People who wire DIN 41612 connectors at benches and in control cabinets need hand-held ratchet crimping pliers for the open-barrel contacts. They hold the contact and the wire in one hand and the tool in the other. Each stroke must close the wire barrel and the insulation barrel together. The tool must not open before the crimp is complete, yet the user must be able to free it after a mistake. It must hold a contact lightly while the wire is fed in, and set the contact's depth.

Three contact sizes cover 0.25 to 1.5 mm². Their wire crimps are 1.4 x 0.85, 1.8 x 1.1 and 2.3 x 1.45 mm (width x height), and their insulation crimps 2.1 x 1.6, 2.4 x 1.9 and 3.3 x 2.7 mm. The body ahead of the barrels is 2.2 x 2.2 mm and reaches 18 mm beyond the wire barrel.

The largest crimp takes 4 kN. A strong hand squeezes with 280 N, sometimes at the wrong moment. Use is indoors, with occasional greasing.

The maker is a hand-tool works. Volume is 6,000 a year, which pays for dies and moulds. Assembly is semi-skilled bench work, and nobody can grind dies to match in each tool.

| Target | Limit |
|---|---|
| Overall length, shut | 220 mm at most |
| Mass | 450 g at most |
| Hand force at mid-grip for 4 kN | 250 N at most |
| Span over the grips, shut, 30 mm from their ends | 50 mm at most |
| Span at the front of the grips, wide open | 100 mm at most |
| Closing travel at the largest contact | 5.5 mm at least |
| Holding positions before the dies shut | 4 at least |
| Step of adjustment for wear, at the dies | 0.1 mm at most |
| Life | 50,000 crimps |
| Works cost | 35 euros at most |

# The design

**4 kN from one hand**

Three nests side by side put the middle one 28 mm from the main pivot. The jaw then needs 4,000 N x 28 mm = 112 Nm. The largest contact goes in the middle.

| Question | Option | Result |
|---|---|---|
| Force | Plain lever | 112 Nm / 250 N = 448 mm from pivot to hand. Even a nest 15 mm out needs 240 mm. Too long |
| | Compound lever, constant 16:1 | 6 mm of closing and flexing takes 96 mm at the hand. From 50 mm shut, the grips start 146 mm apart: too wide |
| | **Toggle** | Fast at first, strong at the end; about 52 mm at mid-grip |
| Body | Solid frame, 11.2 mm thick | About 2,800 mm² in plan, so 136 g more than two 2.5 mm plates. Breaks 450 g |
| | **Paired plates** | One sheet thickness throughout |
| Ratchet teeth | On the jaw | Its last 1.2° moves teeth at 36 mm radius by 0.75 mm, too little to tell shut from nearly shut |
| | **On the toggle's link** | Its last 5° moves them about 3 mm |
| Dies | Ground to match | Needs skill the shop lacks, and costs too much |
| | **Moulded to shape, lined up in the tool** | One alignment step at the bench |

**Where the toggle stops**

The jaw's tail carries the drive pin 31.4 mm from the main pin. The handle's knee is 13.4 mm from the drive pin, and a 22.6 mm link props it from the adjuster on the frame.

The lands of the dies meet with the knee 25° short of straight, so the nests alone set the crimp height. The handle then turns 9° more, taking up pin play and springing the plates. The jaw's tail turns 1.2° in this time, worth 0.59 mm at the middle nest. With an estimated 0.17 mm of play and 0.09 mm/kN of spring, that gives about 4.6 kN at the end; I size the parts for 4.7 kN.

The link lands in a seat in the jaw 11° short of straight. Nearer to straight, friction in the pins could lock the preloaded toggle. Stopping short costs grip span: with full backs the grips would measure 53 mm shut, 30 mm from their ends. There the fixed grip's back is therefore 2.6 mm lower and the moving one's 0.9 mm, which gives 49.5 mm. About 1.4 mm of PP is left at the thinnest place round the tangs there. Their wedging stretches it by 0.08 mm in 10.8 mm, or 0.7%, which PP bears, but creep slackens the fit; the grips' hold is to be tested.

At 4 kN the link carries 4,000 x 28 / 31.4 = 3.6 kN. Its lever about the drive pin is 13.4 x sin 13° = 3.0 mm, so the handle needs 10.8 Nm, or 144 N at 75 mm, before friction.

**Plates that line up two dies**

The jaw's tail works inside the frame, with 0.1 mm a side. Flat plates would leave gaps of 1 mm for one die and 6.2 mm for the other. I therefore set the jaw's noses outward and the frame's inward. Both gaps become 3.5 mm and both noses 8.5 mm wide.

The frame's nose is weakest at the rear of the die seat, 14.3 mm deep. There 4.7 kN gives 4,700 x 11.2 / (2 x 2.5 x 14.3² / 6) = 309 MPa in plain bending. The corner raises this; I estimate 890 MPa, to be tested. Hence hardened 42CrMo4 and a 2.8 mm corner radius.

**A ratchet that works both ways**

The link's tail ends in a toothed arc inside the fixed handle. The pawl is too long to stand square on it: it reaches to 34.93 mm from the link's eye, while the roots lie at 35.35 and 35.55 mm. It trails over the teeth, and jams if the motion reverses. A spring swings it back to the middle once it is past either end of the arc.

There are seven gaps, five of them reached before the lands meet. The last tooth passes only after that, at about 4 kN of preload. On the closing stroke a lever on the pawl stands out of the grip for release.

A 280 N squeeze before the tool has fully reopened drives the pawl the other way into the teeth, with an estimated 4.9 kN. The tip is therefore rounded R0.35 to sit in R0.38 roots, on teeth 4.4 mm wide. The pawl pin's 2.6 mm ends see 4,900 / (2 x 5.3) = 460 MPa of shear; their strength and the teeth's must be worked out before release.

**Lining up dies without grinding**

Crimper and anvil are single pieces, each serving all three contact sizes. Their shoulders bear on the plate edges, so pins and screws don't carry the crimp. The anvil's front pin places it. The crimper has 0.25 mm of float each way on its pins, against an estimated 0.21 mm of added errors. It centres on the anvil when the tool is shut on 0.05 mm foil, and is then clamped. Each prong has about 0.07 mm a side in its nest.

A moulded locator behind the anvil has a 16 mm pocket for each contact. It sits on the anvil's own pins, so it follows the nests.

**Taking up wear**

The link rides on a pin section offset by 0.2 mm. A wheel turns it in 24° steps. The first gives 0.2 x sin 24° x 28 / 31.4 = 0.07 mm at the dies. A screw in a rim notch keeps the setting.

**What 6,000 a year pays for**

| Pieces | Material | Process and its demands |
|---|---|---|
| Frame, jaw, handle plates | 42CrMo4, 2.5 mm | Stamped, reamed, hardened, pivot bores ground; bend radius twice the thickness |
| Link, pawl | 42CrMo4 | Metal injection moulded, hardened; thick places cored, tooth roots rounded |
| Crimper, anvil | Tool steel O1 | Metal injection moulded, hardened, not ground, which saves cost |
| Main, pivot, eccentric pins | 42CrMo4 | Turned, hardened, ground; standard ring grooves |
| Adjusting wheel | C45 | Stamped, hardened |
| Rivets, spring stud | C10C | Cold headed, upset at assembly |
| Pawl pin | 23MnB4 | Cold headed, hardened |
| Springs | Spring steel | Coiled, hooked ends |
| Locator | Acetal | Injection moulded; draft |
| Grips and pads | PP, TPE | Two shots; the pad ends at a step |

Bought: retaining rings, grooved die pins, M4 die screws, the M2 lock screw and the locator's lock nut.

**Building it from the rear plate up**

1. Stand the rivets, stud and pawl pin in the rear frame plate; lay in the crimper.
2. Build the jaw round the anvil and lay it in, then the link, pawl and springs.
3. Close with the front frame plate, upset the rivets, and fit the crimper's pins and screw, slack.
4. Fit the main pin, eccentric pin, wheel, rings and lock screw; stretch the opening springs onto their second pins.
5. Rivet the handle plates together and pin them to jaw and link.
6. Line up the dies on foil and tighten their screws.
7. Fit the locator and its nut; push on the grips, which wedge and snap without screws.

**Check against the brief**

| Target | Verdict |
|---|---|
| Three crimp sizes, both barrels in one stroke | Drawn to the given widths and heights, for wire and insulation side by side; not shown for unground nests, whose moulding tolerance must be worked out |
| Length 220 mm | Met: 195 mm |
| Mass 450 g | Met: 380 g |
| Hand force 250 N | Not shown: 144 N before friction, which weighs heavily this near straight; it must be worked out, then tested |
| Shut span 50 mm | 49.5 mm as drawn, with the grips' backs lowered by 3.5 mm in all. Not shown with tolerances: 0.1 mm at the knee gives 0.1 x 103 / 13.4 = 0.8 mm here, so the seat needs a tolerance sum |
| Open span 100 mm | Met: about 86 mm over the guards at the fronts, but 119 mm at 30 mm from their ends |
| Closing travel 5.5 mm | Met: 28 x sin 13° = 6.3 mm |
| Four holding positions | Met: five |
| No opening before the crimp is complete | Met for the smaller crimps from the first holding position on, 2.5 mm from shut; before that the tool can reopen, so the first gap must come sooner if any barrel curls earlier. At the 4 kN crimp the lands only just meet before release; 0.07 mm of wear takes off 0.07 / 0.09 = 0.8 kN, so the release point must be reworked, then tested |
| Freed after a mistake | Lever provided on the pawl; its effort to be tested |
| Contact held lightly, depth set | Depth met by the pocket's end; light hold to be tested |
| Adjustment 0.1 mm | Met: 0.06 to 0.07 mm a step |
| Life 50,000 | To be tested, indoors with occasional greasing; the steel is blackened |
| Cost 35 euros | Not costed, but must be before release; unground dies and screwless grips serve it |

These weak spots stay open, and the buyer must be asked about them:

- The ratchet resets only at about 115 mm of the 119 mm open span, so a hasty user will jam it and must let it open fully before squeezing again. The lever lies inside the grip then. By estimate, the worst tolerances leave 0.1 mm of tooth travel there; if a full sum leaves none, the jaw must open wider.
- The foil alignment must be repeated whenever a die screw is loosened.
- Nothing stops the wire; the user judges how far to feed it.

**A nose that a strong hand can break**

A large contact forced into the front nest, which is the middle size's and lies 34.3 mm from the main pivot, can overload the nose, which could break beside the user's fingers: a 280 N squeeze gives up to 280 x 75 / (13.4 x sin 11°) x 31.4 / 34.3 = 7.5 kN there before friction, and 7.5 x 17.5 / (4.7 x 11.2) = 2.5 times the bending I sized for. A tool that withstands this mistake is a need **missed** so far. Before release both noses must be deepened to carry that: by plain bending the frame's needs 14.3 x √2.5 = 22.6 mm. The stress at its corner and the preload must then be worked out again for the stiffer plates. So must the link, the pins and the jaw's tail, as the same squeeze puts 280 x 75 / (13.4 x sin 11°) = 8.2 kN on the link, against the 4,700 x 28 / 31.4 = 4.2 kN I sized for. The model doesn't have these changes yet.

design.py (build123d, millimetres) builds the pieces and their assembly, and ends with product, the parts list, where each made piece names the folder of its shop programs. Its other words: bodies: what moves as one, the first standing still; joins: how the copies of a body hold; joints: a tree, each at 0 in the pose drawn; stops: copies that meet at the end of a range; loops: pins that close a linkage; followers: pushed along until they touch; springs: their two ends; order: each copy with the way it comes from, and how far; show: about six seconds of the product at work; stands: false if it is held, hung or bolted down; yearly: how many are made in a year; spec: the ratings, loads, sizes and flows of such a product. Part 1 of 2:

FILE: design.py
"""Ratchet crimping pliers with a contact locator, for DIN 41612 contacts on 0.25 to 1.5 mm2 wire."""
from math import acos, asin, atan2, cos, degrees, dist, hypot, radians, sin, tan
from types import SimpleNamespace

from build123d import *


# Plates. z = 0 is the tool's middle plane, the front is +z; the main pin is the origin of frame, jaw, dies and locator.
T = 2.5
NOSE_Z, FRAME_Z, JAW_Z = 1.75, 3.1, 0.5  # inner faces of both noses, of frame and handle, of the jaw's tail
FACE, NOSE_FACE = FRAME_Z + T, NOSE_Z + T
JOGGLE_X, JOGGLE_ANGLE, BEND_R = -13, 18, 5
NOSE_ANGLE, BOSS_X, BOSS_R = 22, 0.5, 8  # the bosses round the main pin sit back, clear of the joggles

# Toggle. The lands of the dies meet at a gape of 0. The toggle then goes on, takes up the pins' play (0.17 at the middle nest) and
# springs the plates (0.09 a kN). The pawl lets go with the dies preloaded to the largest crimp's 4 kN, and the knee lands at 4.7 kN.
MAIN_D, PIVOT_D, PLAY, PIN_PROUD, PIN_CHAMFER = 7, 6, 0.04, 3, 0.5
RINGS = {MAIN_D: (5, 11, 4.1), PIVOT_D: (4, 9, 3.3)}  # DIN 6799: groove, outside, gap
RING_T, GROOVE_W, END_PLAY = 0.7, 0.75, 0.15
DRIVE, KNEE = (14.4, -27.9), (10.2, 8.7)  # on the jaw, on the handle
LINK, LINK_T, KNEE_R = 22.6, 6, 6
GAPE, OPEN, SEATED = 5.1, 13, -1.2  # the jaw's angle as drawn and wide open, and its tail's at the end of the stroke
SEAT_ANGLE, SEAT_PLAY = 155, 0.2  # the knee's seat in the jaw, 11 degrees short of dead centre, where friction can't lock it

# Adjuster: drawn at the middle of five notches, each worth about 0.07 at the dies
ADJUSTER = (46.4, 6.5)
CAM_D, CAM_Z, THROW, THROW_ANGLE, JOURNAL_D, HEAD_D, HEAD_H = 7, FRAME_Z - 0.05, 0.2, 138, 8, 10, 1.5
WHEEL_D, WHEEL_T, FLATS, KEY_PLAY, STEM_TOP, SLOT = 15, 2, 4.5, 0.08, 10.4, 1
LOCK_D, LOCK_R, LOCK_ANGLE, NOTCHES, NOTCH_D, NOTCH_STEP, NICK_D = 2, 8, 8, 5, 2.3, 24, 1.6

# Shouldered rivets: spacers, and thin ones that carry the springs; below: how far a set end lies under the plate's face
SPACER = SimpleNamespace(shoulder=4.5, end=3, head=4.5, below=0)
ANCHOR = SimpleNamespace(shoulder=3.2, end=2.4, head=3.4, below=0.4)
JAW_RIVET = SimpleNamespace(shoulder=2.6, end=2, head=2.8, below=0)
STOP, SPRING_PIN = (13.5, 10.5), (-5.5, 16.5)

# Two like springs open the tool: the one on the link starts the toggle, the one on the jaw's horn ends the stroke.
HORN, HORN_R, LINK_POST, STUD_ANGLE = (24.5, 7.5), 2.3, (0, 13), 178
OPENING_SPRING = SimpleNamespace(wire=0.8, outer=5.4, coils=17, free=22, pins=(ANCHOR.shoulder, JAW_RIVET.shoulder))

# Full-stroke ratchet. The pawl is too long to stand square on the teeth: it trails either way, jams if the squeeze is
# let go, and swings back to the middle only past the last tooth, with the dies preloaded, or past the low first one, nearly wide open.
# It is 0.42 too long in the first gap and 0.62 in the others; play, the tightest notch and a short link take 0.36 of that at most.
SECTOR_R, GAPS, TOOTH_STEP, TOOTH_H, TOOTH_R, ROOT_R = 36, 7, 1.94, 0.45, 0.2, 0.38
FIRST_ROOT, FIRST_TOOTH_H, FIRST_TEETH = 35.35, 0.2, (-0.71, 1.25)  # the first gap is deeper; degrees from it to the teeth beside it
TEETH_TOP, THIN_FROM, LEVER_Z, PAWL_STEP = 1.4, 22, 1.8, 0.6  # the pawl's release lever swings over the teeth, and its spring lies on a step
PAWL_CENTRES, PAWL_MIDDLE = 38.53, 7.2  # its pin's distance and direction from the link's eye
PAWL_TIP, TIP_R, PAWL_HUB, PAWL_POST, POST_D = 3.25, 0.35, 2.2, 4.5, 2.4  # the tip also blocks a squeeze before the tool has reopened
PAWL_BEND, PAWL_TAIL, TAIL_R = (-7.9, -0.7), (-12.4, -4.5), 1.2  # the release lever, which stands out of the grip's slot
PAWL_REACH, PAWL_PULL, PAWL_LIFT = 22, 20, 24  # distance and direction of its spring's anchor, turn that frees the teeth
PAWL_PIN, PAWL_PLAY = SimpleNamespace(shoulder=3, end=2.6), 0.1
PAWL_SPRING = SimpleNamespace(wire=0.4, outer=4.4, coils=22, free=16.5, pins=(ANCHOR.shoulder, POST_D))

# Dies. Their shoulders bear on the edges of both plates. One pin places the anvil along the nose; the crimper floats on its pins,
# centres itself on the anvil when the tool is shut on 0.05 foil over the middle prong, and is clamped there by its screw.
DIE_FRONT, DIE_REAR, DIE_MID = -39.2, -14, -26.5
LAND, FRAME_EDGE, JAW_EDGE = -2.6, 5.5, -3.8
CORNER_R, BOSS_FILLET = 2.8, 4
DIE_PIN_D, DIE_PIN_PITCH, DIE_PIN_IN, DIE_SCREW_IN = 3, 7, 4.5, 5.5
PIN_TOP, LEAD_IN = NOSE_FACE - 0.5, 0.6
SHORT_PIN, LONG_PIN, PIN_FIT, PIN_SLOT, DIE_FLOAT = 8, 10, 0.04, 0.4, 0.25
SCREW_D, SCREW_HOLE, SCREW_HEAD = 4, 4.5, 8  # DIN 7991 M4
TONGUE, TONGUE_R = DIE_SCREW_IN + 1.5 * SCREW_D, 10  # each tongue reaches 1.5 diameters past its screw, rounded to follow the nose
NUT_AF, NUT_H, LOCK_NUT_H = 7, 3.2, 5  # ISO 10511 M4
NEST_MID, NEST_PITCH, THROAT, NEST_DRAFT, DIE_PLAY = -28, 6.3, 0.4, 5, 0.08
# Crimp widths and heights with the lands shut, for DIN 41612 FC 2, FC 3 and FC 1; level of the anvils' hollows, widths of mouth and foot
INSULATION = SimpleNamespace(nests=[(2.4, 1.9), (3.3, 2.7), (2.1, 1.6)], floor=THROAT - 0.15, mouth=4.8, foot=4.2)
WIRE = SimpleNamespace(nests=[(1.8, 1.1), (2.3, 1.45), (1.4, 0.85)], floor=THROAT, mouth=4.1, foot=3.5)
# The wire nest lies a little behind the middle plane, with a bell mouth at each end; the insulation anvil keeps a gap from it.
WIRE_FRONT, WIRE_REAR, BELL, BELL_LENGTH, BARREL_GAP = 1.2, -2.3, 0.2, 0.3, 0.55
ROOM_W, ROOM_H, ROOM_R = 3, 2.6, 0.5  # room behind each wire nest for the contact's 2.2 x 2.2 body

# Locator
LOCATOR_MID, LOCATOR_LOW, LOCATOR_HIGH = -28.5, -17, 7.5
LOCATOR_W, LOCATOR_H, LOCATOR_R, LOCATOR_DRAFT = 20, 18, 4, 0.6
LOCATOR_WALL, LOCATOR_DECK, RELIEF, SHELF, EAR_R = 1.2, 3, 0.5, 2.8, 3
POCKET_END_W, POCKET_H, POCKET_END_H, POCKET_DEPTH = 2.4, 3, 1.4, 16  # takes the 2.2 x 2.2 body of a DIN 41612 FC contact right to its end
FINGER_W, FINGER_T, FINGER_END = 1.4, 0.9, 13  # a sprung finger presses the contact down in each pocket

# Grips, each along its tang with its back toward +y. rows: x, inner face, back, half thickness, radius of the back.
# front and pad: edges in plan; cored: where the pocket widens under the guard, from its inner side round to its back.
PAD_T, GRIP_DRAFT, CORE_DRAFT, INNER_R, FRONT_R = 1.2, 1.5, 0.52, 2, 1.2
RIB_W, RIB_H, CRUSH, KEEL_H = 2.6, 0.1, 0.04, 1.2
BARB_H, BARB_R, BARB_IN, BARB_RAMP = 0.8, 0.2, 0.7, 3  # on each tang's inner edge, in the grip's window
FIXED = SimpleNamespace(
    seat=Pos(60, 13.2) * Rot(0, 0, 5), half=7.5, taper=2, tang=76, pocket=85, keel=52, rivets=[70], window=(4.5, 14.5),
    rows=[(-22, -9, 36, 8.8, 5.5), (-12, -9, 31, 9.3, 5.5), (-3, -9.3, 21, 9.6, 5.5), (6, -9.9, 10.5, 9.7, 5.2), (19, -10.4, 10.8, 9.7, 5.2),
          (38, -9.6, 10, 9.5, 5), (58, -7.8, 8.4, 9.3, 4.2), (76, -6.4, 7.9, 9, 4), (85, -5.9, 7.2, 8.7, 4.4), (88.5, -5.4, 5.5, 7.9, 4.5),
          (89.5, -3.8, 2.8, 6, 3.5)],
    front=[(-3, 29), (-6.5, 25), (-12.5, 19), (-16.8, 13.3), (-18, 10.5), (-16.5, 8.8), (-13, 8.4), (-9, 7.9), (-4.5, 5), (-2.2, -1), (-1.5, -13)],
    cored=([(-25, -8.35)], [(6, 7.25), (-7, 19), (-25, 19.4)]),
    pad=[(0, 25), (1, 12), (3.5, 7), (8, 4.2), (13, 5.5), (21, 8), (45, 7.2), (66, 6.2), (77, 4.7), (84, 0.5), (89, 0), (95, 0.5)])
MOVING = SimpleNamespace(
    seat=Pos(25, 2.5) * Rot(180, 0, 0), half=9.5, taper=3, tang=90, pocket=103, keel=36, rivets=[12, 84], window=(26, 32),
    rows=[(-9, -13, 33, 8.4, 5), (-3, -13.7, 25, 8.9, 5.2), (4, -14.6, 16.5, 9.5, 5.2), (11, -14.8, 13.3, 9.7, 5.2), (21, -11.3, 12, 9.7, 5.2),
          (40, -10.2, 11.2, 9.5, 5.2), (66, -9.4, 8.9, 9.3, 3.8), (90, -7.7, 7.9, 9, 4), (102, -6.4, 7.2, 8.7, 5), (106.3, -5.5, 5.2, 7.6, 4.5),
          (107.8, -3.7, 2.5, 5.2, 3.3)],
    front=[(-2, 29), (-4.8, 19), (-5.9, 10), (-5.3, 2), (-2.8, -6), (1.5, -11.5), (8, -16.5)],
    cored=([(-25, -12), (11, -11.4), (21, -8.35)], [(12, 8.85), (3, 13), (-3, 18.5), (-25, 19)]),
    pad=[(9.5, 24), (9.5, 12), (10.5, 5), (16, -0.5), (23, 3.3), (29, 8.6), (38, 9), (66, 7.1), (88, 6), (97, 3.5), (102, -0.2), (107, -0.2), (113, 1)])
SLOT_HALF, SLOT_END, PANEL, PANEL_HALF = 3.6, 23.5, (27, 74), 4.5  # on the fixed grip's inner face
CHANNEL = [(-25, -9.3), (30, -8.8), (42, -5.8), (42, 5.5), (24, 7.9), (-25, 8.4)]  # room for the ratchet in that grip


def polar(r, angle, centre=(0, 0)):
    return centre[0] + r * cos(radians(angle)), centre[1] + r * sin(radians(angle))


def heading(a, b):
    return degrees(atan2(b[1] - a[1], b[0] - a[0]))


def elbow(a, first, b, second):
    """The point that lies first from a and second from b, right of the line from a to b."""
    d = dist(a, b)
    return polar(first, heading(a, b) - degrees(acos((first**2 + d**2 - second**2) / (2 * first * d))), a)


def xy(place, x, y):
    return tuple((place * Pos(x, y)).position)[:2]


def turned(at, angle, z=0):
    return Pos(*at, z) * Rot(0, 0, angle)


def pose(gape):
    """Where jaw, handle and link lie when the jaw is open by gape."""
    jaw = Rot(0, 0, NOSE_ANGLE + gape)
    drive = xy(jaw, *DRIVE)
    knee = elbow(drive, hypot(*KNEE), LINK_EYE, LINK)
    return jaw, turned(drive, heading(drive, knee) - heading((0, 0), KNEE)), turned(LINK_EYE, heading(knee, LINK_EYE) - 90)


NOSE = Rot(0, 0, NOSE_ANGLE)
LINK_EYE, LOCK = polar(THROW, THROW_ANGLE, ADJUSTER), polar(LOCK_R, LOCK_ANGLE, ADJUSTER)
JAW, HANDLE, LINK_PLACE = pose(GAPE)
PAWL_AT = polar(PAWL_CENTRES, PAWL_MIDDLE, LINK_EYE)
PAWL_SEAT = elbow(LINK_EYE, FIRST_ROOT + ROOT_R, PAWL_AT, PAWL_TIP + TIP_R - ROOT_R)  # the root of the first gap, where the pawl's tip jams
FIRST_GAP = heading(LINK_EYE, PAWL_SEAT) - LINK_PLACE.orientation.Z
PAWL = turned(PAWL_AT, heading(PAWL_SEAT, PAWL_AT))
PAWL_ANCHOR, PAWL_HOOK = polar(PAWL_REACH, PAWL_PULL, PAWL_AT), polar(PAWL_POST, PAWL_PULL - PAWL_MIDDLE)  # in line when the pawl is in the middle
KNEE_SEAT = polar(SEAT_PLAY, SEAT_ANGLE + 180, xy(pose(SEATED)[0].inverse() * pose(SEATED)[1], *KNEE))
STOP_SEAT = xy(Rot(0, 0, -NOSE_ANGLE - OPEN), *STOP)  # where the stop rivet meets the open jaw
FRAME_RIVETS = [STOP, *(xy(FIXED.seat, x, 0) for x in FIXED.rivets)]
HANDLE_RIVETS = [xy(MOVING.seat, x, 0) for x in MOVING.rivets]
FRAME_ANCHORS = [SPRING_PIN, PAWL_ANCHOR]
CRIMPER_PINS = [(DIE_MID + k * DIE_PIN_PITCH, FRAME_EDGE + DIE_PIN_IN) for k in (-1, 1)]
ANVIL_PINS = [(DIE_MID + k * DIE_PIN_PITCH, JAW_EDGE - DIE_PIN_IN) for k in (-1, 1)]
CRIMPER_SCREW, ANVIL_SCREW = (DIE_MID, FRAME_EDGE + DIE_SCREW_IN), (DIE_MID, JAW_EDGE - DIE_SCREW_IN)
NEST_X = [NEST_MID + k * NEST_PITCH for k in (-1, 0, 1)]
OPENING_ENDS, PAWL_ENDS = (SPRING_PIN, xy(JAW, *HORN)), (PAWL_ANCHOR, xy(PAWL, *PAWL_HOOK))
STUD = polar(dist(*OPENING_ENDS), STUD_ANGLE, xy(LINK_PLACE, *LINK_POST))
LINK_ENDS = (STUD, xy(LINK_PLACE, *LINK_POST))
FLATS_Z, STEM_GROOVE = FACE - END_PLAY, FACE + WHEEL_T + END_PLAY


def outline(circles):
    """A face whose edge runs anticlockwise on tangents round circles (x, y, r); r < 0 is an inside corner."""
    runs = []
    for (*a, ra), (*b, rb) in zip(circles, circles[1:] + circles[:1]):
        out = heading(a, b) + degrees(asin((ra - rb) / dist(a, b))) - 90
        runs.append((Vector(polar(ra, out, a)), Vector(polar(rb, out, b))))
    with BuildSketch(mode=Mode.PRIVATE) as sketch:
        with BuildLine():
            for (a, b), (c, _) in zip(runs, runs[1:] + runs[:1]):
                Line(a, b)
                TangentArc(b, c, tangent=b - a)
        make_face()
    return sketch.face()


def tang_edge(grip, x):
    return grip.half - x * tan(radians(grip.taper))


def tang_end(grip):
    return *xy(grip.seat, grip.tang, 0), tang_edge(grip, grip.tang) * cos(radians(grip.taper))


def tang_root(grip, x, side, r):
    return *xy(grip.seat, x, side * (tang_edge(grip, x) + r / cos(radians(grip.taper)))), -r


def barb(grip):
    """From front to rear: the grip slides over its ramp and snaps in behind it."""
    x = grip.window[0] + BARB_IN
    return [tang_root(grip, x - 2 * BARB_R, -1, BARB_R), (*xy(grip.seat, x, BARB_R - BARB_H - tang_edge(grip, x)), BARB_R), tang_root(grip, x + BARB_RAMP, -1, 1)]


def frame_outline():
    return outline([
        (*xy(NOSE, DIE_FRONT + 1, FRAME_EDGE + 1), 1), (*xy(NOSE, DIE_REAR - CORNER_R, FRAME_EDGE - CORNER_R), -CORNER_R), (*xy(NOSE, DIE_REAR + 1, 1.5), 1),
        (*xy(NOSE, -9.4, -0.9), -1.8), (*xy(NOSE, BOSS_X, 0), BOSS_R), (12.2, 1 - BOSS_FILLET, -BOSS_FILLET), (37.5, -0.5, -2), (*ADJUSTER, 8),
        tang_root(FIXED, -3, -1, 4.5), *barb(FIXED), tang_end(FIXED), tang_root(FIXED, 4, 1, 10),
        (51, 13, 10), (-7.5, 21.5, 1.5), (-10.2, 21.7, -1), (-32, -2.8, 7.5)])


def jaw_outline():
    seat = KNEE_R + SEAT_PLAY
    tail = [(*KNEE_SEAT, -seat), (*polar(seat + 4.02, SEAT_ANGLE - 10, KNEE_SEAT), 4),
            (20.5, -9.3, -2), (HORN[0], -3.5, 3), (*HORN, HORN_R), (*STOP_SEAT, -SPACER.shoulder / 2)]
    return outline([
        (DIE_FRONT, JAW_EDGE - 1, 1), (-30, -6.4, 10), (-16.4, -29.8, -10), (*DRIVE, 6), *tail,
        (BOSS_X, 0, BOSS_R), (-9.4, 2.1, -2), (DIE_REAR + 1.05, -1, 1), (DIE_REAR - CORNER_R, JAW_EDGE + CORNER_R, -CORNER_R)])


def handle_outline():
    return outline([(0, 0, 9), tang_root(MOVING, 4, 1, 30), tang_end(MOVING), *barb(MOVING)[::-1], tang_root(MOVING, -4, -1, 10), (*KNEE, 6.5)])


def link_outline():
    teeth = [(*polar(FIRST_ROOT + FIRST_TOOTH_H - TOOTH_R, FIRST_GAP + FIRST_TEETH[0]), TOOTH_R), (*polar(FIRST_ROOT + ROOT_R, FIRST_GAP), -ROOT_R)]
    for k in range(GAPS):
        angle = FIRST_GAP + FIRST_TEETH[1] + k * TOOTH_STEP
        teeth += [(*polar(SECTOR_R - TOOTH_R, angle), TOOTH_R), (*polar(SECTOR_R - TOOTH_H + ROOT_R, angle + TOOTH_STEP / 2), -ROOT_R)]
    return outline([(0, 0, 6.5), (0, -LINK, KNEE_R), (5.5, -19, 4.3), (13.5, -4.4, -6), *teeth[:-1]])


def joggle(rear_z):
    """A wide sheet along the nose, set over from the nose's level to rear_z."""
    run = abs(rear_z - NOSE_Z) / tan(radians(JOGGLE_ANGLE))
    nose, rear = NOSE_Z + T / 2, rear_z + T / 2
    with BuildPart(mode=Mode.PRIVATE) as sheet:
        with BuildSketch(Plane.XZ):
            with BuildLine():
                FilletPolyline((-60, nose), (JOGGLE_X, nose), (JOGGLE_X + run, rear), (160, rear), radius=BEND_R + T / 2)
                offset(amount=T / 2)
            make_face()
        extrude(amount=60, both=True)
    return sheet.part


def bore(at, d):
    return SimpleNamespace(kind="ground", at=at, d=d, sink=0)


def reamed_hole(at, d, sink=0):
    return SimpleNamespace(kind="reamed", at=at, d=d, sink=sink)


def plain_hole(at, d, sink=0):
    return SimpleNamespace(kind="plain", at=at, d=d, sink=sink)


def rivet_hole(at, size):
    return plain_hole(at, size.end, size.head + 2 * size.below)


def tapped(at, d):
    return SimpleNamespace(kind="tapped", at=at, d=d, sink=0)


def die_holes(side, screw, pins):
    """Screw and pins go in from the front (1), and the screw holds in the rear plate (-1)."""
    if side > 0:
        return [plain_hole(screw, SCREW_HOLE, SCREW_HEAD), *(reamed_hole(p, DIE_PIN_D, DIE_PIN_D + 2 * LEAD_IN) for p in pins)]
    return [tapped(screw, SCREW_D), *(reamed_hole(p, DIE_PIN_D) for p in pins)]


def frame_holes(side):
    front = [bore(ADJUSTER, PIVOT_D), tapped(LOCK, LOCK_D)]
    rear = [bore(ADJUSTER, JOURNAL_D), rivet_hole(STUD, ANCHOR)]
    return [bore((0, 0), MAIN_D), *(front if side > 0 else rear), *(rivet_hole(p, SPACER) for p in FRAME_RIVETS),
            *(rivet_hole(p, ANCHOR) for p in FRAME_ANCHORS), reamed_hole(PAWL_AT, PAWL_PIN.end),
            *die_holes(side, xy(NOSE, *CRIMPER_SCREW), [xy(NOSE, *p) for p in CRIMPER_PINS])]


def jaw_holes(side):
    return [bore((0, 0), MAIN_D), bore(DRIVE, PIVOT_D), rivet_hole(HORN, JAW_RIVET), *die_holes(side, ANVIL_SCREW, ANVIL_PINS)]


def handle_holes():
    return [bore((0, 0), PIVOT_D), bore(KNEE, PIVOT_D), *(rivet_hole(p, SPACER) for p in HANDLE_RIVETS)]


def outer_face(hole, tail_z):
    return NOSE_FACE if hole.at[0] < JOGGLE_X else tail_z + T


def plate(side, edge, holes, tail_z, nose=None):
    """A side plate, countersunk on its outer face; the rear one is mirrored."""
    with BuildPart() as part:
        extrude(edge, FACE, dir=(0, 0, 1))
        if nose:
            add(nose * joggle(tail_z), mode=Mode.INTERSECT)
        else:
            split(bisect_by=Plane.XY.offset(tail_z))
        for hole in holes:
            with Locations((*hole.at, outer_face(hole, tail_z))):
                if hole.sink:
                    CounterSinkHole(hole.d / 2, hole.sink / 2, counter_sink_angle=90)
                else:
                    Hole(hole.d / 2)
    return part.part if side > 0 else mirror(part.part, Plane.XY)


def make_front_frame_plate():
    return plate(1, frame_outline(), frame_holes(1), FRAME_Z, NOSE)


def make_rear_frame_plate():
    return plate(-1, frame_outline(), frame_holes(-1), FRAME_Z, NOSE)


def make_front_jaw_plate():
    return plate(1, jaw_outline(), jaw_holes(1), JAW_Z, Location())


def make_rear_jaw_plate():
    return plate(-1, jaw_outline(), jaw_holes(-1), JAW_Z, Location())


def make_front_handle_plate():
    return plate(1, handle_outline(), handle_holes(), FRAME_Z)


def make_rear_handle_plate():
    return plate(-1, handle_outline(), handle_holes(), FRAME_Z)

def make_link(stock=0):
    """stock: what the bores have left for grinding, on the diameter."""
    with BuildPart() as link:
        extrude(link_outline(), LINK_T / 2, both=True)
        with Locations(Rot(0, 0, FIRST_GAP) * Pos(THIN_FROM, 0, TEETH_TOP)):
            Box(SECTOR_R, SECTOR_R, LINK_T, align=(Align.MIN, Align.CENTER, Align.MIN), mode=Mode.SUBTRACT)
        with BuildSketch(Plane.XY.offset(-LINK_T / 2)):
            add(outline([(8, 6, 3), (*LINK_POST, JAW_RIVET.shoulder / 2 + 0.3)]))
        extrude(amount=LINK_T / 2 - OPENING_SPRING.wire / 2)
        with BuildSketch(Plane.XY.offset(-LINK_T / 2)):  # cored from behind
            add([outline([(1.3, -8.7, 3.2), (1.3, -14.5, 3.2)]), outline([(8.3, 3.8, 2.4), (18, 11, 1.8)])])
        extrude(amount=LINK_T / 3, mode=Mode.SUBTRACT)
        with Locations(LINK_POST):
            Cylinder(JAW_RIVET.shoulder / 2, LINK_T)
        Hole((CAM_D - stock) / 2)
        with Locations((0, -LINK)):
            Hole((PIVOT_D - stock) / 2)
    return link.part


def make_pawl():
    with BuildPart() as pawl:
        with BuildSketch():
            add(outline([(-PAWL_TIP, 0, TIP_R), (-2.4, -0.9, -0.35), (0, 0, PAWL_HUB), (-2.42, 0.85, -0.35)]))
            with Locations(PAWL_HOOK):
                Circle(POST_D / 2)
        extrude(amount=LINK_T / 2, both=True)
        with BuildSketch(Plane.XY.offset(PAWL_STEP)):
            add(outline([(0, 0, PAWL_HUB), (*PAWL_HOOK, POST_D / 2 + 0.3)]))
        extrude(amount=-LINK_T / 2 - PAWL_STEP)
        with BuildSketch(Plane.XY.offset(LEVER_Z)):
            add(outline([(0, 0, PAWL_HUB), (*PAWL_BEND, TAIL_R), (*PAWL_TAIL, TAIL_R), (-6.2, -5, -3)]))
        extrude(amount=LINK_T / 2 - LEVER_Z)
        Hole((PAWL_PIN.shoulder + PAWL_PLAY) / 2)
    return pawl.part


def pin_profile(d):
    """Half the section of a pivot pin, from one end to the other."""
    r, groove, end, z = (d - PLAY) / 2, RINGS[d][0] / 2, FACE + PIN_PROUD, FACE + END_PLAY
    half = [(r, z), (groove, z), (groove, z + GROOVE_W), (r, z + GROOVE_W), (r, end - PIN_CHAMFER), (r - PIN_CHAMFER, end), (0, end)]
    return two_ended(half)


def revolved(profile):
    with BuildPart(mode=Mode.PRIVATE) as part:
        with BuildSketch(Plane.XZ):
            Polygon(*profile, align=None)
        revolve(axis=Axis.Z)
    return part.part


def make_main_pin():
    return revolved(pin_profile(MAIN_D))


def make_pivot_pin():
    return revolved(pin_profile(PIVOT_D))


def make_eccentric_pin():
    """Head, rear journal, cam for the link, front journal, and a stem with flats for the wheel. The throw lies along x."""
    stem, rear, groove = (PIVOT_D - PLAY) / 2, (JOURNAL_D - PLAY) / 2, RINGS[PIVOT_D][0] / 2
    with BuildPart() as pin:
        add(revolved([(0, -FACE - HEAD_H), (HEAD_D / 2 - PIN_CHAMFER, -FACE - HEAD_H), (HEAD_D / 2, PIN_CHAMFER - FACE - HEAD_H), (HEAD_D / 2, -FACE),
                      (rear, -FACE), (rear, -CAM_Z), (stem, -CAM_Z), (stem, STEM_GROOVE), (groove, STEM_GROOVE), (groove, STEM_GROOVE + GROOVE_W),
                      (stem, STEM_GROOVE + GROOVE_W), (stem, STEM_TOP - PIN_CHAMFER), (stem - PIN_CHAMFER, STEM_TOP), (0, STEM_TOP)]))
        with Locations((THROW, 0)):
            Cylinder((CAM_D - PLAY) / 2, 2 * CAM_Z)
        with BuildSketch(Plane.XY.offset(FLATS_Z)):
            Rectangle(HEAD_D, HEAD_D)
            Rectangle(FLATS, HEAD_D, mode=Mode.SUBTRACT)
        extrude(amount=STEM_TOP, mode=Mode.SUBTRACT)
        with Locations((0, 0, STEM_TOP)):
            Box(SLOT, HEAD_D, 2 * SLOT, mode=Mode.SUBTRACT)
    return pin.part


def wheel_sketch():
    with BuildSketch(mode=Mode.PRIVATE) as wheel:
        Circle(WHEEL_D / 2)
        with PolarLocations(LOCK_R, NOTCHES, LOCK_ANGLE - THROW_ANGLE - NOTCHES // 2 * NOTCH_STEP, NOTCHES * NOTCH_STEP):
            Circle(NOTCH_D / 2, mode=Mode.SUBTRACT)
        with PolarLocations(LOCK_R, 3, LOCK_ANGLE - THROW_ANGLE + 180 - NOTCH_STEP, 3 * NOTCH_STEP):  # finger grip, too small for the screw
            Circle(NICK_D / 2, mode=Mode.SUBTRACT)
        with BuildSketch(mode=Mode.SUBTRACT):
            Circle(PIVOT_D / 2 + KEY_PLAY)
            Rectangle(FLATS + 2 * KEY_PLAY, WHEEL_D, mode=Mode.INTERSECT)
    return wheel.face()


def make_wheel():
    with BuildPart() as wheel:
        extrude(wheel_sketch(), WHEEL_T, dir=(0, 0, 1))
    return wheel.part


def rivet_half(size, inner):
    """As set: its shoulder bears on a plate, and its end fills the countersink."""
    top = inner + T - size.below
    return [(size.shoulder / 2, inner), (size.end / 2, inner), (size.end / 2, top - (size.head - size.end) / 2), (size.head / 2, top), (0, top)]


def two_ended(half):
    return [(r, -z) for r, z in half[::-1]] + half


def one_ended(half):
    return [(r, -z) for r, z in half[::-1]] + [(half[0][0], FRAME_Z - END_PLAY), (0, FRAME_Z - END_PLAY)]


def rivet(size, inner):
    return revolved(two_ended(rivet_half(size, inner)))


def make_spacer_rivet():
    return rivet(SPACER, FRAME_Z)


def make_anchor_rivet():
    return rivet(ANCHOR, FRAME_Z)


def make_jaw_rivet():
    return rivet(JAW_RIVET, JAW_Z)


def make_spring_stud():
    return revolved(one_ended(rivet_half(ANCHOR, FRAME_Z)))


def pawl_pin_profile():
    """Its shoulders trap it between the frame plates."""
    r, end, z = PAWL_PIN.shoulder / 2, (PAWL_PIN.end - PLAY) / 2, FRAME_Z - PLAY
    return two_ended([(r, z), (end, z), (end, FACE), (0, FACE)])


def make_pawl_pin():
    return revolved(pawl_pin_profile())


def die_blank(head, tongue, pins, screw, placed_by=None):
    """A tongue between the plates, and a head that bears on their edges. Its holes clear the pins; one that places it has a slot, which leaves it free to seat."""
    with BuildPart(mode=Mode.PRIVATE) as blank:
        extrude(head, NOSE_FACE, both=True)
        extrude(tongue, NOSE_Z, both=True)
        with BuildSketch():
            for pin in pins:
                with Locations(pin):
                    if pin == placed_by:
                        SlotCenterToCenter(PIN_SLOT, DIE_PIN_D + PIN_FIT, rotation=90)
                    else:
                        Circle(DIE_PIN_D / 2 + DIE_FLOAT)
            with Locations(screw):
                Circle(SCREW_HOLE / 2)
        extrude(amount=NOSE_Z, both=True, mode=Mode.SUBTRACT)
    return blank.part


def nest(barrel, w, h, flare=0):
    """A flared mouth, drafted walls and a twin arch that curls the barrel's wings in; flare widens it all round."""
    half = w / 2 - (h - w / 4) * tan(radians(NEST_DRAFT))
    arch, cusp = half / 2, 0.1
    roof = barrel.floor + h - arch
    right = [(barrel.mouth / 2 + flare, LAND - 0.5, 0.1), (w / 2 + 1 + flare, barrel.floor + 0.1, -1), (arch, roof, arch + flare)]
    rise = ((arch + flare + cusp + 0.02) ** 2 - arch**2) ** 0.5
    return outline([*right, (0, roof + rise, -cusp), *((-x, y, r) for x, y, r in right[::-1])])


def body_relief():
    """A flared mouth and a plain roof, clear of the contact's body."""
    right = [(INSULATION.mouth / 2, LAND - 0.5, 0.1), (ROOM_W / 2 + 1.15, THROAT, -1), (ROOM_W / 2 - ROOM_R, THROAT + ROOM_H - ROOM_R, ROOM_R)]
    return outline([*right, *((-x, y, r) for x, y, r in right[::-1])])


def make_crimper():
    rear, top = DIE_REAR - 0.2 - DIE_FLOAT, FRAME_EDGE + TONGUE
    head = outline([(DIE_FRONT + 0.3, LAND + 0.3, 0.3), (DIE_REAR - 4, LAND + 3, 3), (rear - 0.5, LAND + 1, 0.5),
                    (rear - CORNER_R, FRAME_EDGE - CORNER_R, CORNER_R), (DIE_FRONT + 0.3, FRAME_EDGE - 0.3, 0.3)])
    tongue = outline([(DIE_FRONT + 0.3, FRAME_EDGE - 1, 0.3), (rear - 0.3, FRAME_EDGE - 2.5, 0.3), (rear - 2, top - 2, 2), (DIE_FRONT + TONGUE_R, top - TONGUE_R, TONGUE_R)])
    bells = [(WIRE_FRONT, BELL), (WIRE_FRONT - BELL_LENGTH, 0), (WIRE_REAR + BELL_LENGTH, 0), (WIRE_REAR, BELL)]
    with BuildPart() as crimper:
        add(die_blank(head, tongue, CRIMPER_PINS, CRIMPER_SCREW))
        for x, insulation, wire in zip(NEST_X, INSULATION.nests, WIRE.nests):
            extrude(Pos(x, 0, WIRE_FRONT) * nest(INSULATION, *insulation), NOSE_FACE, dir=(0, 0, 1), mode=Mode.SUBTRACT)
            loft([Pos(x, 0, z) * nest(WIRE, *wire, flare) for z, flare in bells], ruled=True, mode=Mode.SUBTRACT)
            extrude(Pos(x, 0, WIRE_REAR) * body_relief(), NOSE_FACE, dir=(0, 0, -1), mode=Mode.SUBTRACT)
    return crimper.part


def prongs(barrel):
    """One for each nest, with a hollow top."""
    with BuildSketch(mode=Mode.PRIVATE) as sketch:
        for x, (w, _) in zip(NEST_X, barrel.nests):
            wall = [(barrel.foot / 2, LAND), (w / 2 - DIE_PLAY, barrel.floor - 0.3), (w / 2 - DIE_PLAY, barrel.floor + w / 11)]
            with Locations((x, 0)):
                Polygon(*wall, *((-a, b) for a, b in wall[::-1]), align=None)
                with Locations((0, barrel.floor + 0.8 * w)):
                    Circle(0.8 * w, mode=Mode.SUBTRACT)
    return sketch.sketch


def make_anvil():
    rear, low, step = DIE_REAR - 0.8, JAW_EDGE - TONGUE, WIRE_FRONT + BARREL_GAP
    land = [(rear - 0.15, LAND - 0.15, 0.15), (DIE_FRONT + 0.3, LAND - 0.3, 0.3)]
    head = outline([(DIE_FRONT + 0.3, JAW_EDGE + 0.3, 0.3), (DIE_REAR - CORNER_R, JAW_EDGE + 0.6, 0.6), *land])
    tongue = outline([(DIE_FRONT + TONGUE_R, low + TONGUE_R, TONGUE_R), (rear - 1.2, low + 2, 2), *land])
    with BuildPart() as anvil:
        add(die_blank(head, tongue, ANVIL_PINS, ANVIL_SCREW, placed_by=ANVIL_PINS[0]))
        extrude(Pos(0, 0, step) * prongs(INSULATION), NOSE_FACE - step, dir=(0, 0, 1))
        extrude(Pos(0, 0, step) * prongs(WIRE), step - WIRE_REAR + BELL_LENGTH, dir=(0, 0, -1))
    return anvil.part


def pockets():
    """Each lies in line with an anvil; its roof slopes down, and its end sets the contact's depth."""
    taper = POCKET_DEPTH * tan(radians(LOCATOR_DRAFT))
    with BuildPart(mode=Mode.PRIVATE) as part:
        for x in NEST_X:
            for z, lift, w, h in ((0, -taper / 2, POCKET_END_W + 2 * taper, POCKET_H), (-POCKET_DEPTH, taper / 2, POCKET_END_W, POCKET_END_H)):
                with BuildSketch(Plane.XY.offset(z)), Locations((x, THROAT + lift)):
                    Rectangle(w, h, align=(Align.CENTER, Align.MIN))
            loft()
    return part.part


def make_locator():
    """Its seat is z = 0. Both long pins place it, one in a hole and one in a slot, and a nut holds its deck."""
    middle, length = (LOCATOR_MID, (LOCATOR_LOW + LOCATOR_HIGH) / 2), LOCATOR_HIGH - LOCATOR_LOW
    slope = (POCKET_H - POCKET_END_H) / POCKET_DEPTH
    with BuildPart() as locator:
        with BuildSketch(), Locations(middle):
            RectangleRounded(LOCATOR_W, length, LOCATOR_R)
        extrude(amount=-LOCATOR_H, taper=LOCATOR_DRAFT)
        fillet(locator.edges().group_by(Axis.Z)[0], 0.5)
        with BuildSketch(), Locations(ANVIL_PINS[1]):
            Circle(EAR_R)
        extrude(amount=-LOCATOR_DECK)
        with Locations((NEST_MID, LAND, 0)):
            Box(2 * LOCATOR_W, LOCATOR_W, 2 * RELIEF, align=(Align.CENTER, Align.MIN, Align.CENTER), mode=Mode.SUBTRACT)  # clears the crimper
        with BuildSketch(Plane.XY.offset(-LOCATOR_H)), Locations(middle):
            RectangleRounded(LOCATOR_W - 2 * LOCATOR_WALL, length - 2 * LOCATOR_WALL, LOCATOR_R - LOCATOR_WALL)
        extrude(amount=LOCATOR_H - LOCATOR_DECK, taper=LOCATOR_DRAFT, mode=Mode.SUBTRACT)
        with BuildSketch(Plane.XY.offset(-LOCATOR_DECK)), Locations((LOCATOR_MID, THROAT)):  # the shelf that the contacts lie in
            Rectangle(LOCATOR_W - LOCATOR_WALL, SHELF)
        extrude(amount=LOCATOR_DECK - LOCATOR_H, taper=LOCATOR_DRAFT)
        with BuildSketch(*(Plane.YZ.offset(x) for x in NEST_X)):  # the fingers
            Polygon(*((THROAT + POCKET_H - slope * z + y, -z) for y, z in ((-0.2, LOCATOR_DECK), (-0.2, FINGER_END), (FINGER_T, FINGER_END), (FINGER_T, LOCATOR_DECK))), align=None)
        extrude(amount=FINGER_W / 2, both=True)
        add(pockets(), mode=Mode.SUBTRACT)
        with BuildSketch():
            with Locations(ANVIL_PINS[0]):
                Circle((DIE_PIN_D + PIN_FIT) / 2)
            with Locations(ANVIL_PINS[1]):
                SlotCenterToCenter(PIN_SLOT, DIE_PIN_D + PIN_FIT)
        extrude(amount=PIN_TOP + NOSE_FACE - LONG_PIN - END_PLAY, mode=Mode.SUBTRACT)
        with Locations(ANVIL_SCREW):
            Hole(SCREW_HOLE / 2)
    return locator.part


def smoothed(rows):
    """Close rows on a smooth curve that rounds the corners of the given ones."""
    def blend(a, b, t):
        return [p + (q - p) * t for p, q in zip(a, b)]
    bows = [(blend(a, b, 0.5), b, blend(b, c, 0.5)) for a, b, c in zip(rows, rows[1:], rows[2:])]
    return [rows[0], *(blend(blend(a, b, t), blend(b, c, t), t) for a, b, c in bows for t in (0, 1 / 3, 2 / 3)), bows[-1][2], rows[-1]]


def grip_body(grip, inset=0):
    """The grip's flowing body; with inset, the core that lies under its pad."""
    first, last = grip.rows[0][0], grip.rows[-1][0]
    sections = []
    for x, inner, back, half, r in smoothed(grip.rows):
        y0, z0 = inner + INNER_R, half - INNER_R - inset
        y1, z1 = back - r, half - r - (back - r - y0) * tan(radians(GRIP_DRAFT))
        section = outline([(y0, -z0, INNER_R), (y1, -z1, r - inset), (y1, z1, r - inset), (y0, z0, INNER_R)])
        sections.append(Plane.YZ.offset(x - inset * (x - first) / (last - first)) * section)
    with BuildPart(mode=Mode.PRIVATE) as body:
        loft(sections)
    return body.part


def prism(curve, corners, half=40):
    """What lies within a curve and further corners in plan, from z = -half to half."""
    with BuildPart(mode=Mode.PRIVATE) as part:
        with BuildSketch(Plane.XY.offset(-half)):
            with BuildLine():
                Spline(curve)
                Polyline(curve[-1], *corners, curve[0])
            make_face()
        extrude(amount=2 * half, dir=(0, 0, 1))
    return part.part


def grip_front(grip):
    """All that lies ahead of the grip."""
    return prism(grip.front, [(grip.front[-1][0], -50), (-50, -50), (-50, 60), (grip.front[0][0], 60)])


def grip_pocket(grip):
    """The room for the tang: it wedges on the tang's edges, a keel runs between the plates, two ribs press on them, and a web stops their tips."""
    end, seat = grip.pocket, grip.tang + 2
    edge = tang_edge(grip, seat) - CRUSH
    mouth = FACE + RIB_H + (end + 25) * tan(radians(CORE_DRAFT))
    with BuildPart(mode=Mode.PRIVATE) as pocket:
        with BuildSketch():
            Polygon(*grip.cored[0], (seat, -edge), (end, 0.7 - edge), (end, edge - 1.8), (seat, edge), *grip.cored[1], align=None)
        extrude(amount=mouth, both=True)
        with BuildSketch(Plane.XZ):
            Polygon((-25, -mouth), (end, -FACE - RIB_H), (end, FACE + RIB_H), (-25, mouth), align=None)
        extrude(amount=30, both=True, mode=Mode.INTERSECT)
        with BuildSketch(Plane.XY.offset(FACE - CRUSH), Plane.XY.offset(CRUSH - FACE - 2)):
            with Locations((end, 0)):
                Trapezoid(RIB_W, end - 5, 90 - CORE_DRAFT, rotation=90, align=(Align.CENTER, Align.MIN))
        extrude(amount=2, mode=Mode.SUBTRACT)
        with Locations(turned((seat, -edge), grip.taper)):
            Box(2 * (seat - grip.keel), 2 * KEEL_H, 2 * (FRAME_Z + CRUSH), mode=Mode.SUBTRACT)
        with Locations((grip.tang + tang_end(grip)[2], 0)):
            Box(end, RIB_W / 2, 2 * mouth, align=(Align.MIN, Align.CENTER, Align.CENTER), mode=Mode.SUBTRACT)
    return pocket.part


def pad_room(grip):
    """All that lies behind the pad's edge and outside the core."""
    return prism(grip.pad, [(grip.pad[-1][0], 60), (grip.pad[0][0], 60)]) - grip_body(grip, PAD_T)


def grip_shape(grip):
    """The outside of core and pad together."""
    with BuildPart(mode=Mode.PRIVATE) as shape:
        add(grip_body(grip))
        add(grip_front(grip), mode=Mode.SUBTRACT)
        front = [face for face in shape.faces() if face.geom_type != GeomType.BSPLINE and face.center().X < grip.pocket]
        fillet(Compound(front).edges(), FRONT_R)
    return shape.part


def grip_core(grip):
    with BuildPart() as core:
        add(grip_shape(grip))
        add(pad_room(grip), mode=Mode.SUBTRACT)
        add(grip_pocket(grip), mode=Mode.SUBTRACT)
    return core.part


def grip_pad(grip):
    """Soft rubber, shot over the core."""
    with BuildPart() as pad:
        add(grip_body(grip))
        add(pad_room(grip), mode=Mode.INTERSECT)
    return pad.part


def fixed_panel():
    """The raised panel on the fixed grip's inner face."""
    return prism([(PANEL[0], -10.5), (42, -9.9), (56, -8.8), (PANEL[1], -7.5)], [(PANEL[1], -6), (PANEL[0], -9)], PANEL_HALF)


def opening(front, rear, half, y):
    """Through a grip's inner wall, from y outward."""
    with BuildPart(mode=Mode.PRIVATE) as part:
        with BuildSketch(Plane.XZ.offset(-y)):
            with Locations(((front + rear) / 2, 0)):
                Rectangle(rear - front, 2 * half)
        extrude(amount=8, taper=-GRIP_DRAFT)
    return part.part


def grip_window(grip):
    return opening(*grip.window, FACE + 0.2, -6.5)


def fixed_slot():
    """The opening for the link's tail and the release lever, with the window."""
    return opening(-SLOT_END, SLOT_END, SLOT_HALF, -5) + grip_window(FIXED)


def fixed_channel():
    with BuildPart(mode=Mode.PRIVATE) as channel:
        with BuildSketch():
            Polygon(*CHANNEL, align=None)
        extrude(amount=SLOT_HALF - 0.1, both=True)
    return channel.part


def make_fixed_grip():
    with BuildPart() as grip:
        add(grip_core(FIXED))
        add(fixed_panel())
        add([fixed_slot(), fixed_channel()], mode=Mode.SUBTRACT)
    return grip.part


def make_moving_grip():
    return grip_core(MOVING) - grip_window(MOVING)


def make_fixed_pad():
    return grip_pad(FIXED)


def make_moving_pad():
    return grip_pad(MOVING)


def fitted(spring, ends):
    """A spring's length between the wire's middle in one hook and in the other."""
    return dist(*ends) + sum(spring.pins) / 2 + spring.wire


def tension_spring(spring, ends):
    """Along z from 0: the coils as a plain tube, and a hook at each end."""
    r, length = (spring.outer - spring.wire) / 2, fitted(spring, ends)
    thin = spring.wire / 4  # the hooks are drawn thin, to end at the fitted length
    with BuildPart() as part:
        with Locations((0, 0, length / 2)):
            Cylinder(spring.outer / 2, length - 4 * r)
            Hole(spring.outer / 2 - spring.wire)
        for z, way in ((r, 1), (length - r, -1)):
            root = z + way * (r + spring.wire)
            with BuildLine(Plane.XZ) as hook:
                Line((thin - r, root), (thin - r, z))
                CenterArc((0, z), r - thin, 180, 180 * way)
            with BuildSketch(Plane.XY.offset(root)):
                with Locations((thin - r, 0)):
                    Circle(thin - 0.01)
            sweep(path=hook.line)
    return part.part


def make_opening_spring():
    return tension_spring(OPENING_SPRING, OPENING_ENDS)


def make_pawl_spring():
    return tension_spring(PAWL_SPRING, PAWL_ENDS)


def ring(d):
    """DIN 6799 retaining ring, open toward +x."""
    groove, outside, gap = RINGS[d]
    with BuildPart() as part:
        Cylinder(outside / 2, RING_T, align=(Align.CENTER, Align.CENTER, Align.MIN))
        Hole(groove / 2)
        Box(outside, gap, 4, align=(Align.MIN, Align.CENTER, Align.CENTER), mode=Mode.SUBTRACT)
    return part.part


def grooved_pin(d, length):
    """ISO 8740, from z = 0."""
    # the three ridges that wedge it in its holes are left off
    with BuildPart() as part:
        Cylinder(d / 2, length, align=(Align.CENTER, Align.CENTER, Align.MIN))
        chamfer(part.edges().filter_by(GeomType.CIRCLE), d / 10)
    return part.part

def die_screw(length):
    """DIN 7991 M4, its top at z = 0."""
    r, head = SCREW_D / 2, SCREW_HEAD / 2
    with BuildPart() as part:
        add(revolved([(0, -length), (r - 0.4, -length), (r, 0.4 - length), (r, r - head), (head - 0.1, -0.1), (head - 0.1, 0), (0, 0)]))
        with BuildSketch():
            RegularPolygon(1.25, 6, major_radius=False)
        extrude(amount=-1.8, mode=Mode.SUBTRACT)
    return part.part


def lock_screw():
    """ISO 7045 M2x4."""
    with BuildPart() as part:
        add(revolved([(0, -4), (LOCK_D / 2, -4), (LOCK_D / 2, 0), (2, 0), (2, 1.6), (0, 1.6)]))
        fillet(part.edges().sort_by(Axis.Z)[-1], 0.9)
        with Locations((0, 0, 1.6)), PolarLocations(0, 2, angular_range=180):
            Box(2, 0.5, 2, mode=Mode.SUBTRACT)
    return part.part


def lock_nut():
    """ISO 10511 M4, from z = 0."""
    with BuildPart() as part:
        with BuildSketch():
            RegularPolygon(NUT_AF / 2, 6, major_radius=False)
        extrude(amount=NUT_H)
        Cylinder(NUT_AF / 2 - 0.2, LOCK_NUT_H, align=(Align.CENTER, Align.CENTER, Align.MIN))
        Hole(SCREW_D / 2)
    return part.part


MID = NOSE_FACE + LOCATOR_H  # height of the middle plane
UP = Pos(0, 0, MID)
RING_LEVELS = (FACE + END_PLAY, -FACE - END_PLAY - RING_T)
DRIVE_AT, KNEE_AT = xy(HANDLE, 0, 0), xy(HANDLE, *KNEE)
RING_SEATS = [(DRIVE_AT, -20), (KNEE_AT, 80)]  # each with the way its rings open
MAIN_RING_ANGLE, WHEEL_RING_ANGLE = 170, THROW_ANGLE - 90
PAWL_SPRING_Z = PAWL_STEP + PAWL_SPRING.wire / 2
OVER = Rot(180, 0, 0)


def hooked(spring, ends):
    return turned(ends[0], heading(*ends) + 90) * Rot(90, 0, 0) * Pos(0, 0, -(spring.pins[0] + spring.wire) / 2)


if __name__ == "__main__":
    pivot_pin, spacer, anchor = make_pivot_pin(), make_spacer_rivet(), make_anchor_rivet()
    opening_spring, main_ring, pivot_ring = make_opening_spring(), ring(MAIN_D), ring(PIVOT_D)
    short_pin, long_pin = grooved_pin(DIE_PIN_D, SHORT_PIN), grooved_pin(DIE_PIN_D, LONG_PIN)
    assembly = Compound(children=[
        UP * make_front_frame_plate(),  # Front frame plate
        UP * make_rear_frame_plate(),  # Rear frame plate
        UP * JAW * make_front_jaw_plate(),  # Front jaw plate
        UP * JAW * make_rear_jaw_plate(),  # Rear jaw plate
        UP * HANDLE * make_front_handle_plate(),  # Front handle plate
        UP * HANDLE * make_rear_handle_plate(),  # Rear handle plate
        *[UP * Pos(p) * spacer for p in FRAME_RIVETS],  # Spacer rivet
        *[UP * HANDLE * Pos(p) * spacer for p in HANDLE_RIVETS],  # Spacer rivet
        *[UP * Pos(p) * anchor for p in FRAME_ANCHORS],  # Anchor rivet
        UP * JAW * Pos(HORN) * make_jaw_rivet(),  # Jaw rivet
        UP * Pos(STUD) * make_spring_stud(),  # Spring stud
        UP * Pos(PAWL_AT) * make_pawl_pin(),  # Pawl pin
        UP * LINK_PLACE * make_link(),  # Link
        UP * PAWL * make_pawl(),  # Pawl
        *[UP * hooked(OPENING_SPRING, ends) * opening_spring for ends in (OPENING_ENDS, LINK_ENDS)],  # Opening spring
        UP * Pos(0, 0, PAWL_SPRING_Z) * hooked(PAWL_SPRING, PAWL_ENDS) * make_pawl_spring(),  # Pawl spring
        UP * make_main_pin(),  # Main pin
        *[UP * Pos(p) * pivot_pin for p, _ in RING_SEATS],  # Pivot pin
        *[UP * turned((0, 0), MAIN_RING_ANGLE, z) * main_ring for z in RING_LEVELS],  # Main ring
        *[UP * turned(p, angle, z) * pivot_ring for p, angle in RING_SEATS for z in RING_LEVELS],  # Pivot ring
        UP * turned(ADJUSTER, WHEEL_RING_ANGLE, STEM_GROOVE) * pivot_ring,  # Pivot ring
        UP * turned(ADJUSTER, THROW_ANGLE) * make_eccentric_pin(),  # Eccentric pin
        UP * turned(ADJUSTER, THROW_ANGLE, FACE) * make_wheel(),  # Adjusting wheel
        UP * Pos(*LOCK, FACE + WHEEL_T) * lock_screw(),  # Lock screw
        UP * NOSE * make_crimper(),  # Crimper
        UP * JAW * make_anvil(),  # Anvil
        *[UP * NOSE * Pos(*p, PIN_TOP - SHORT_PIN) * short_pin for p in CRIMPER_PINS],  # Die pin
        *[UP * JAW * Pos(*p, PIN_TOP - LONG_PIN) * long_pin for p in ANVIL_PINS],  # Long die pin
        UP * NOSE * Pos(*CRIMPER_SCREW, NOSE_FACE) * die_screw(10),  # Crimper screw
        UP * JAW * Pos(*ANVIL_SCREW, NOSE_FACE) * die_screw(20),  # Anvil screw
        UP * JAW * Pos(0, 0, -NOSE_FACE) * make_locator(),  # Locator
        UP * JAW * Pos(*ANVIL_SCREW, -NOSE_FACE - LOCATOR_DECK) * OVER * lock_nut(),  # Lock nut
        UP * FIXED.seat * make_fixed_grip(),  # Fixed grip
        UP * FIXED.seat * make_fixed_pad(),  # Fixed pad
        UP * HANDLE * MOVING.seat * make_moving_grip(),  # Moving grip
        UP * HANDLE * MOVING.seat * make_moving_pad(),  # Moving pad
    ])


def made(material, finish, *names, **more):
    return {name: {"folder": name.lower().replace(" ", "_"), "material": material, "finish": finish, **more} for name in names}


def bought_screw(length):
    return {"bought": f"countersunk socket screw DIN 7991 M4x{length} 10.9", "material": "alloy steel 42CrMo4", "finish": BLACK,
            "threads": [{"male": True, "d": SCREW_D, "pitch": 0.7, "from": [0, 0, -2], "to": [0, 0, -length]}]}


def copies(name, *numbers):
    return [f"{name}-{n}" for n in numbers]


def at(point, z=0):
    return [*point, MID + z]


def put(*names, way=(0, 0, 1), travel=25):
    return {"put": list(names), "from": list(way), "travel": travel}


def sideways(angle):
    return (*polar(1, angle), 0)


def hinge(name, on, moves, point, **more):
    return {"name": name, "type": "hinge", "on": on, "moves": moves, "at": at(point), "axis": [0, 0, 1], **more}


def squeeze(gape):
    """How far the knee has turned from where it is drawn."""
    _, handle, link = pose(gape)
    return handle.orientation.Z - link.orientation.Z - HANDLE.orientation.Z + LINK_PLACE.orientation.Z


BLACK, DOWN = "blackened steel", (0, 0, -1)
FRAME_PLATES, JAW_PLATES, HANDLE_PLATES = ([f"{side} {kind} plate-1" for side in ("Front", "Rear")] for kind in ("frame", "jaw", "handle"))
FRAME_PINS, JAW_PINS = copies("Die pin", 1, 2), copies("Long die pin", 1, 2)
IN_FRAME, IN_HANDLE = copies("Spacer rivet", 1, 2) + copies("Anchor rivet", 1, 2), copies("Spacer rivet", 3, 4)
WIDE, SHUT = squeeze(OPEN), squeeze(0)

product = {
    "name": "Ratchet crimping pliers",
    "yearly": 6000,
    "pieces": {
        **made("alloy steel 42CrMo4", BLACK, *(name[:-2] for name in FRAME_PLATES + JAW_PLATES + HANDLE_PLATES)),
        **made("steel C45", BLACK, "Adjusting wheel"),
        **made("bolt steel 23MnB4", BLACK, "Pawl pin"),
        **made("alloy steel 42CrMo4", BLACK, "Link", "Pawl", "Main pin", "Pivot pin", "Eccentric pin"),
        **made("tool steel O1", BLACK, "Crimper", "Anvil"),
        **made("cold-heading steel C10C", BLACK, "Spacer rivet", "Anchor rivet", "Jaw rivet", "Spring stud", set=True),
        **made("spring steel", BLACK, "Opening spring", "Pawl spring"),
        **made("acetal (POM)", "#d9d7cf plastic", "Locator"),
        **made("PP", "#2b2928 plastic", "Fixed grip", "Moving grip"),
        **made("TPE", "#77777c plastic", "Fixed pad", "Moving pad"),
        "Die pin": {"bought": f"grooved pin ISO 8740 3x{SHORT_PIN}", "material": "free-cutting steel 11SMnPb30", "finish": BLACK},
        "Long die pin": {"bought": f"grooved pin ISO 8740 3x{LONG_PIN}", "material": "free-cutting steel 11SMnPb30", "finish": BLACK},
        "Main ring": {"bought": "DIN6799 5", "finish": BLACK},
        "Pivot ring": {"bought": "DIN6799 4", "finish": BLACK},
        "Lock screw": {"bought": "ISO7045 M2x4", "finish": BLACK},  # ordered with a locking patch on its thread
        "Lock nut": {"bought": "ISO10511 M4", "finish": BLACK},
        "Crimper screw": bought_screw(10),
        "Anvil screw": bought_screw(20)},
    "bodies": {
        "frame": FRAME_PLATES,
        "jaw": [*JAW_PLATES, *JAW_PINS, "Jaw rivet-1", "Anvil-1", "Anvil screw-1", "Locator-1", "Lock nut-1"],
        "handle": [*HANDLE_PLATES, *IN_HANDLE, *copies("Pivot pin", 1, 2), *copies("Pivot ring", 1, 2, 3, 4), "Moving grip-1", "Moving pad-1"],
        "link": ["Link-1"],
        "pawl": ["Pawl-1"]},
    "joins": [
        *([copy, side, "stake"] for copy in IN_FRAME for side in FRAME_PLATES),
        *([copy, side, "stake"] for copy in IN_HANDLE for side in HANDLE_PLATES),
        *(["Jaw rivet-1", side, "stake"] for side in JAW_PLATES),
        ["Spring stud-1", "Rear frame plate-1", "stake"],
        *([pin, side, "press"] for pin in FRAME_PINS for side in FRAME_PLATES),
        *([pin, side, "press"] for pin in JAW_PINS for side in JAW_PLATES),
        *(["Fixed grip-1", side, how] for side in FRAME_PLATES for how in ("press", "snap")),
        *(["Moving grip-1", side, how] for side in HANDLE_PLATES for how in ("press", "snap")),
        ["Fixed pad-1", "Fixed grip-1", "overmould"], ["Moving pad-1", "Moving grip-1", "overmould"]],
    "joints": [
        hinge("link", "frame", "link", LINK_EYE),
        hinge("squeeze", "link", "handle", KNEE_AT, range=[WIDE, SHUT], holds_by=["Pawl-1", "Link-1"]),
        hinge("drive", "handle", "jaw", DRIVE_AT),
        hinge("pawl", "frame", "pawl", PAWL_AT, range=[PAWL_MIDDLE - PAWL.orientation.Z, PAWL_LIFT])],
    "loops": [{"between": ["jaw", "frame"], "at": at((0, 0)), "axis": [0, 0, 1]}],
    "followers": [{"joint": "pawl", "between": ["Pawl-1", "Link-1"], "toward": -1}],
    "stops": [{"joint": "squeeze", "at": SHUT, "between": ["Anvil-1", "Crimper-1"]},
              {"joint": "squeeze", "at": WIDE, "between": ["Front jaw plate-1", "Spacer rivet-1"]}],
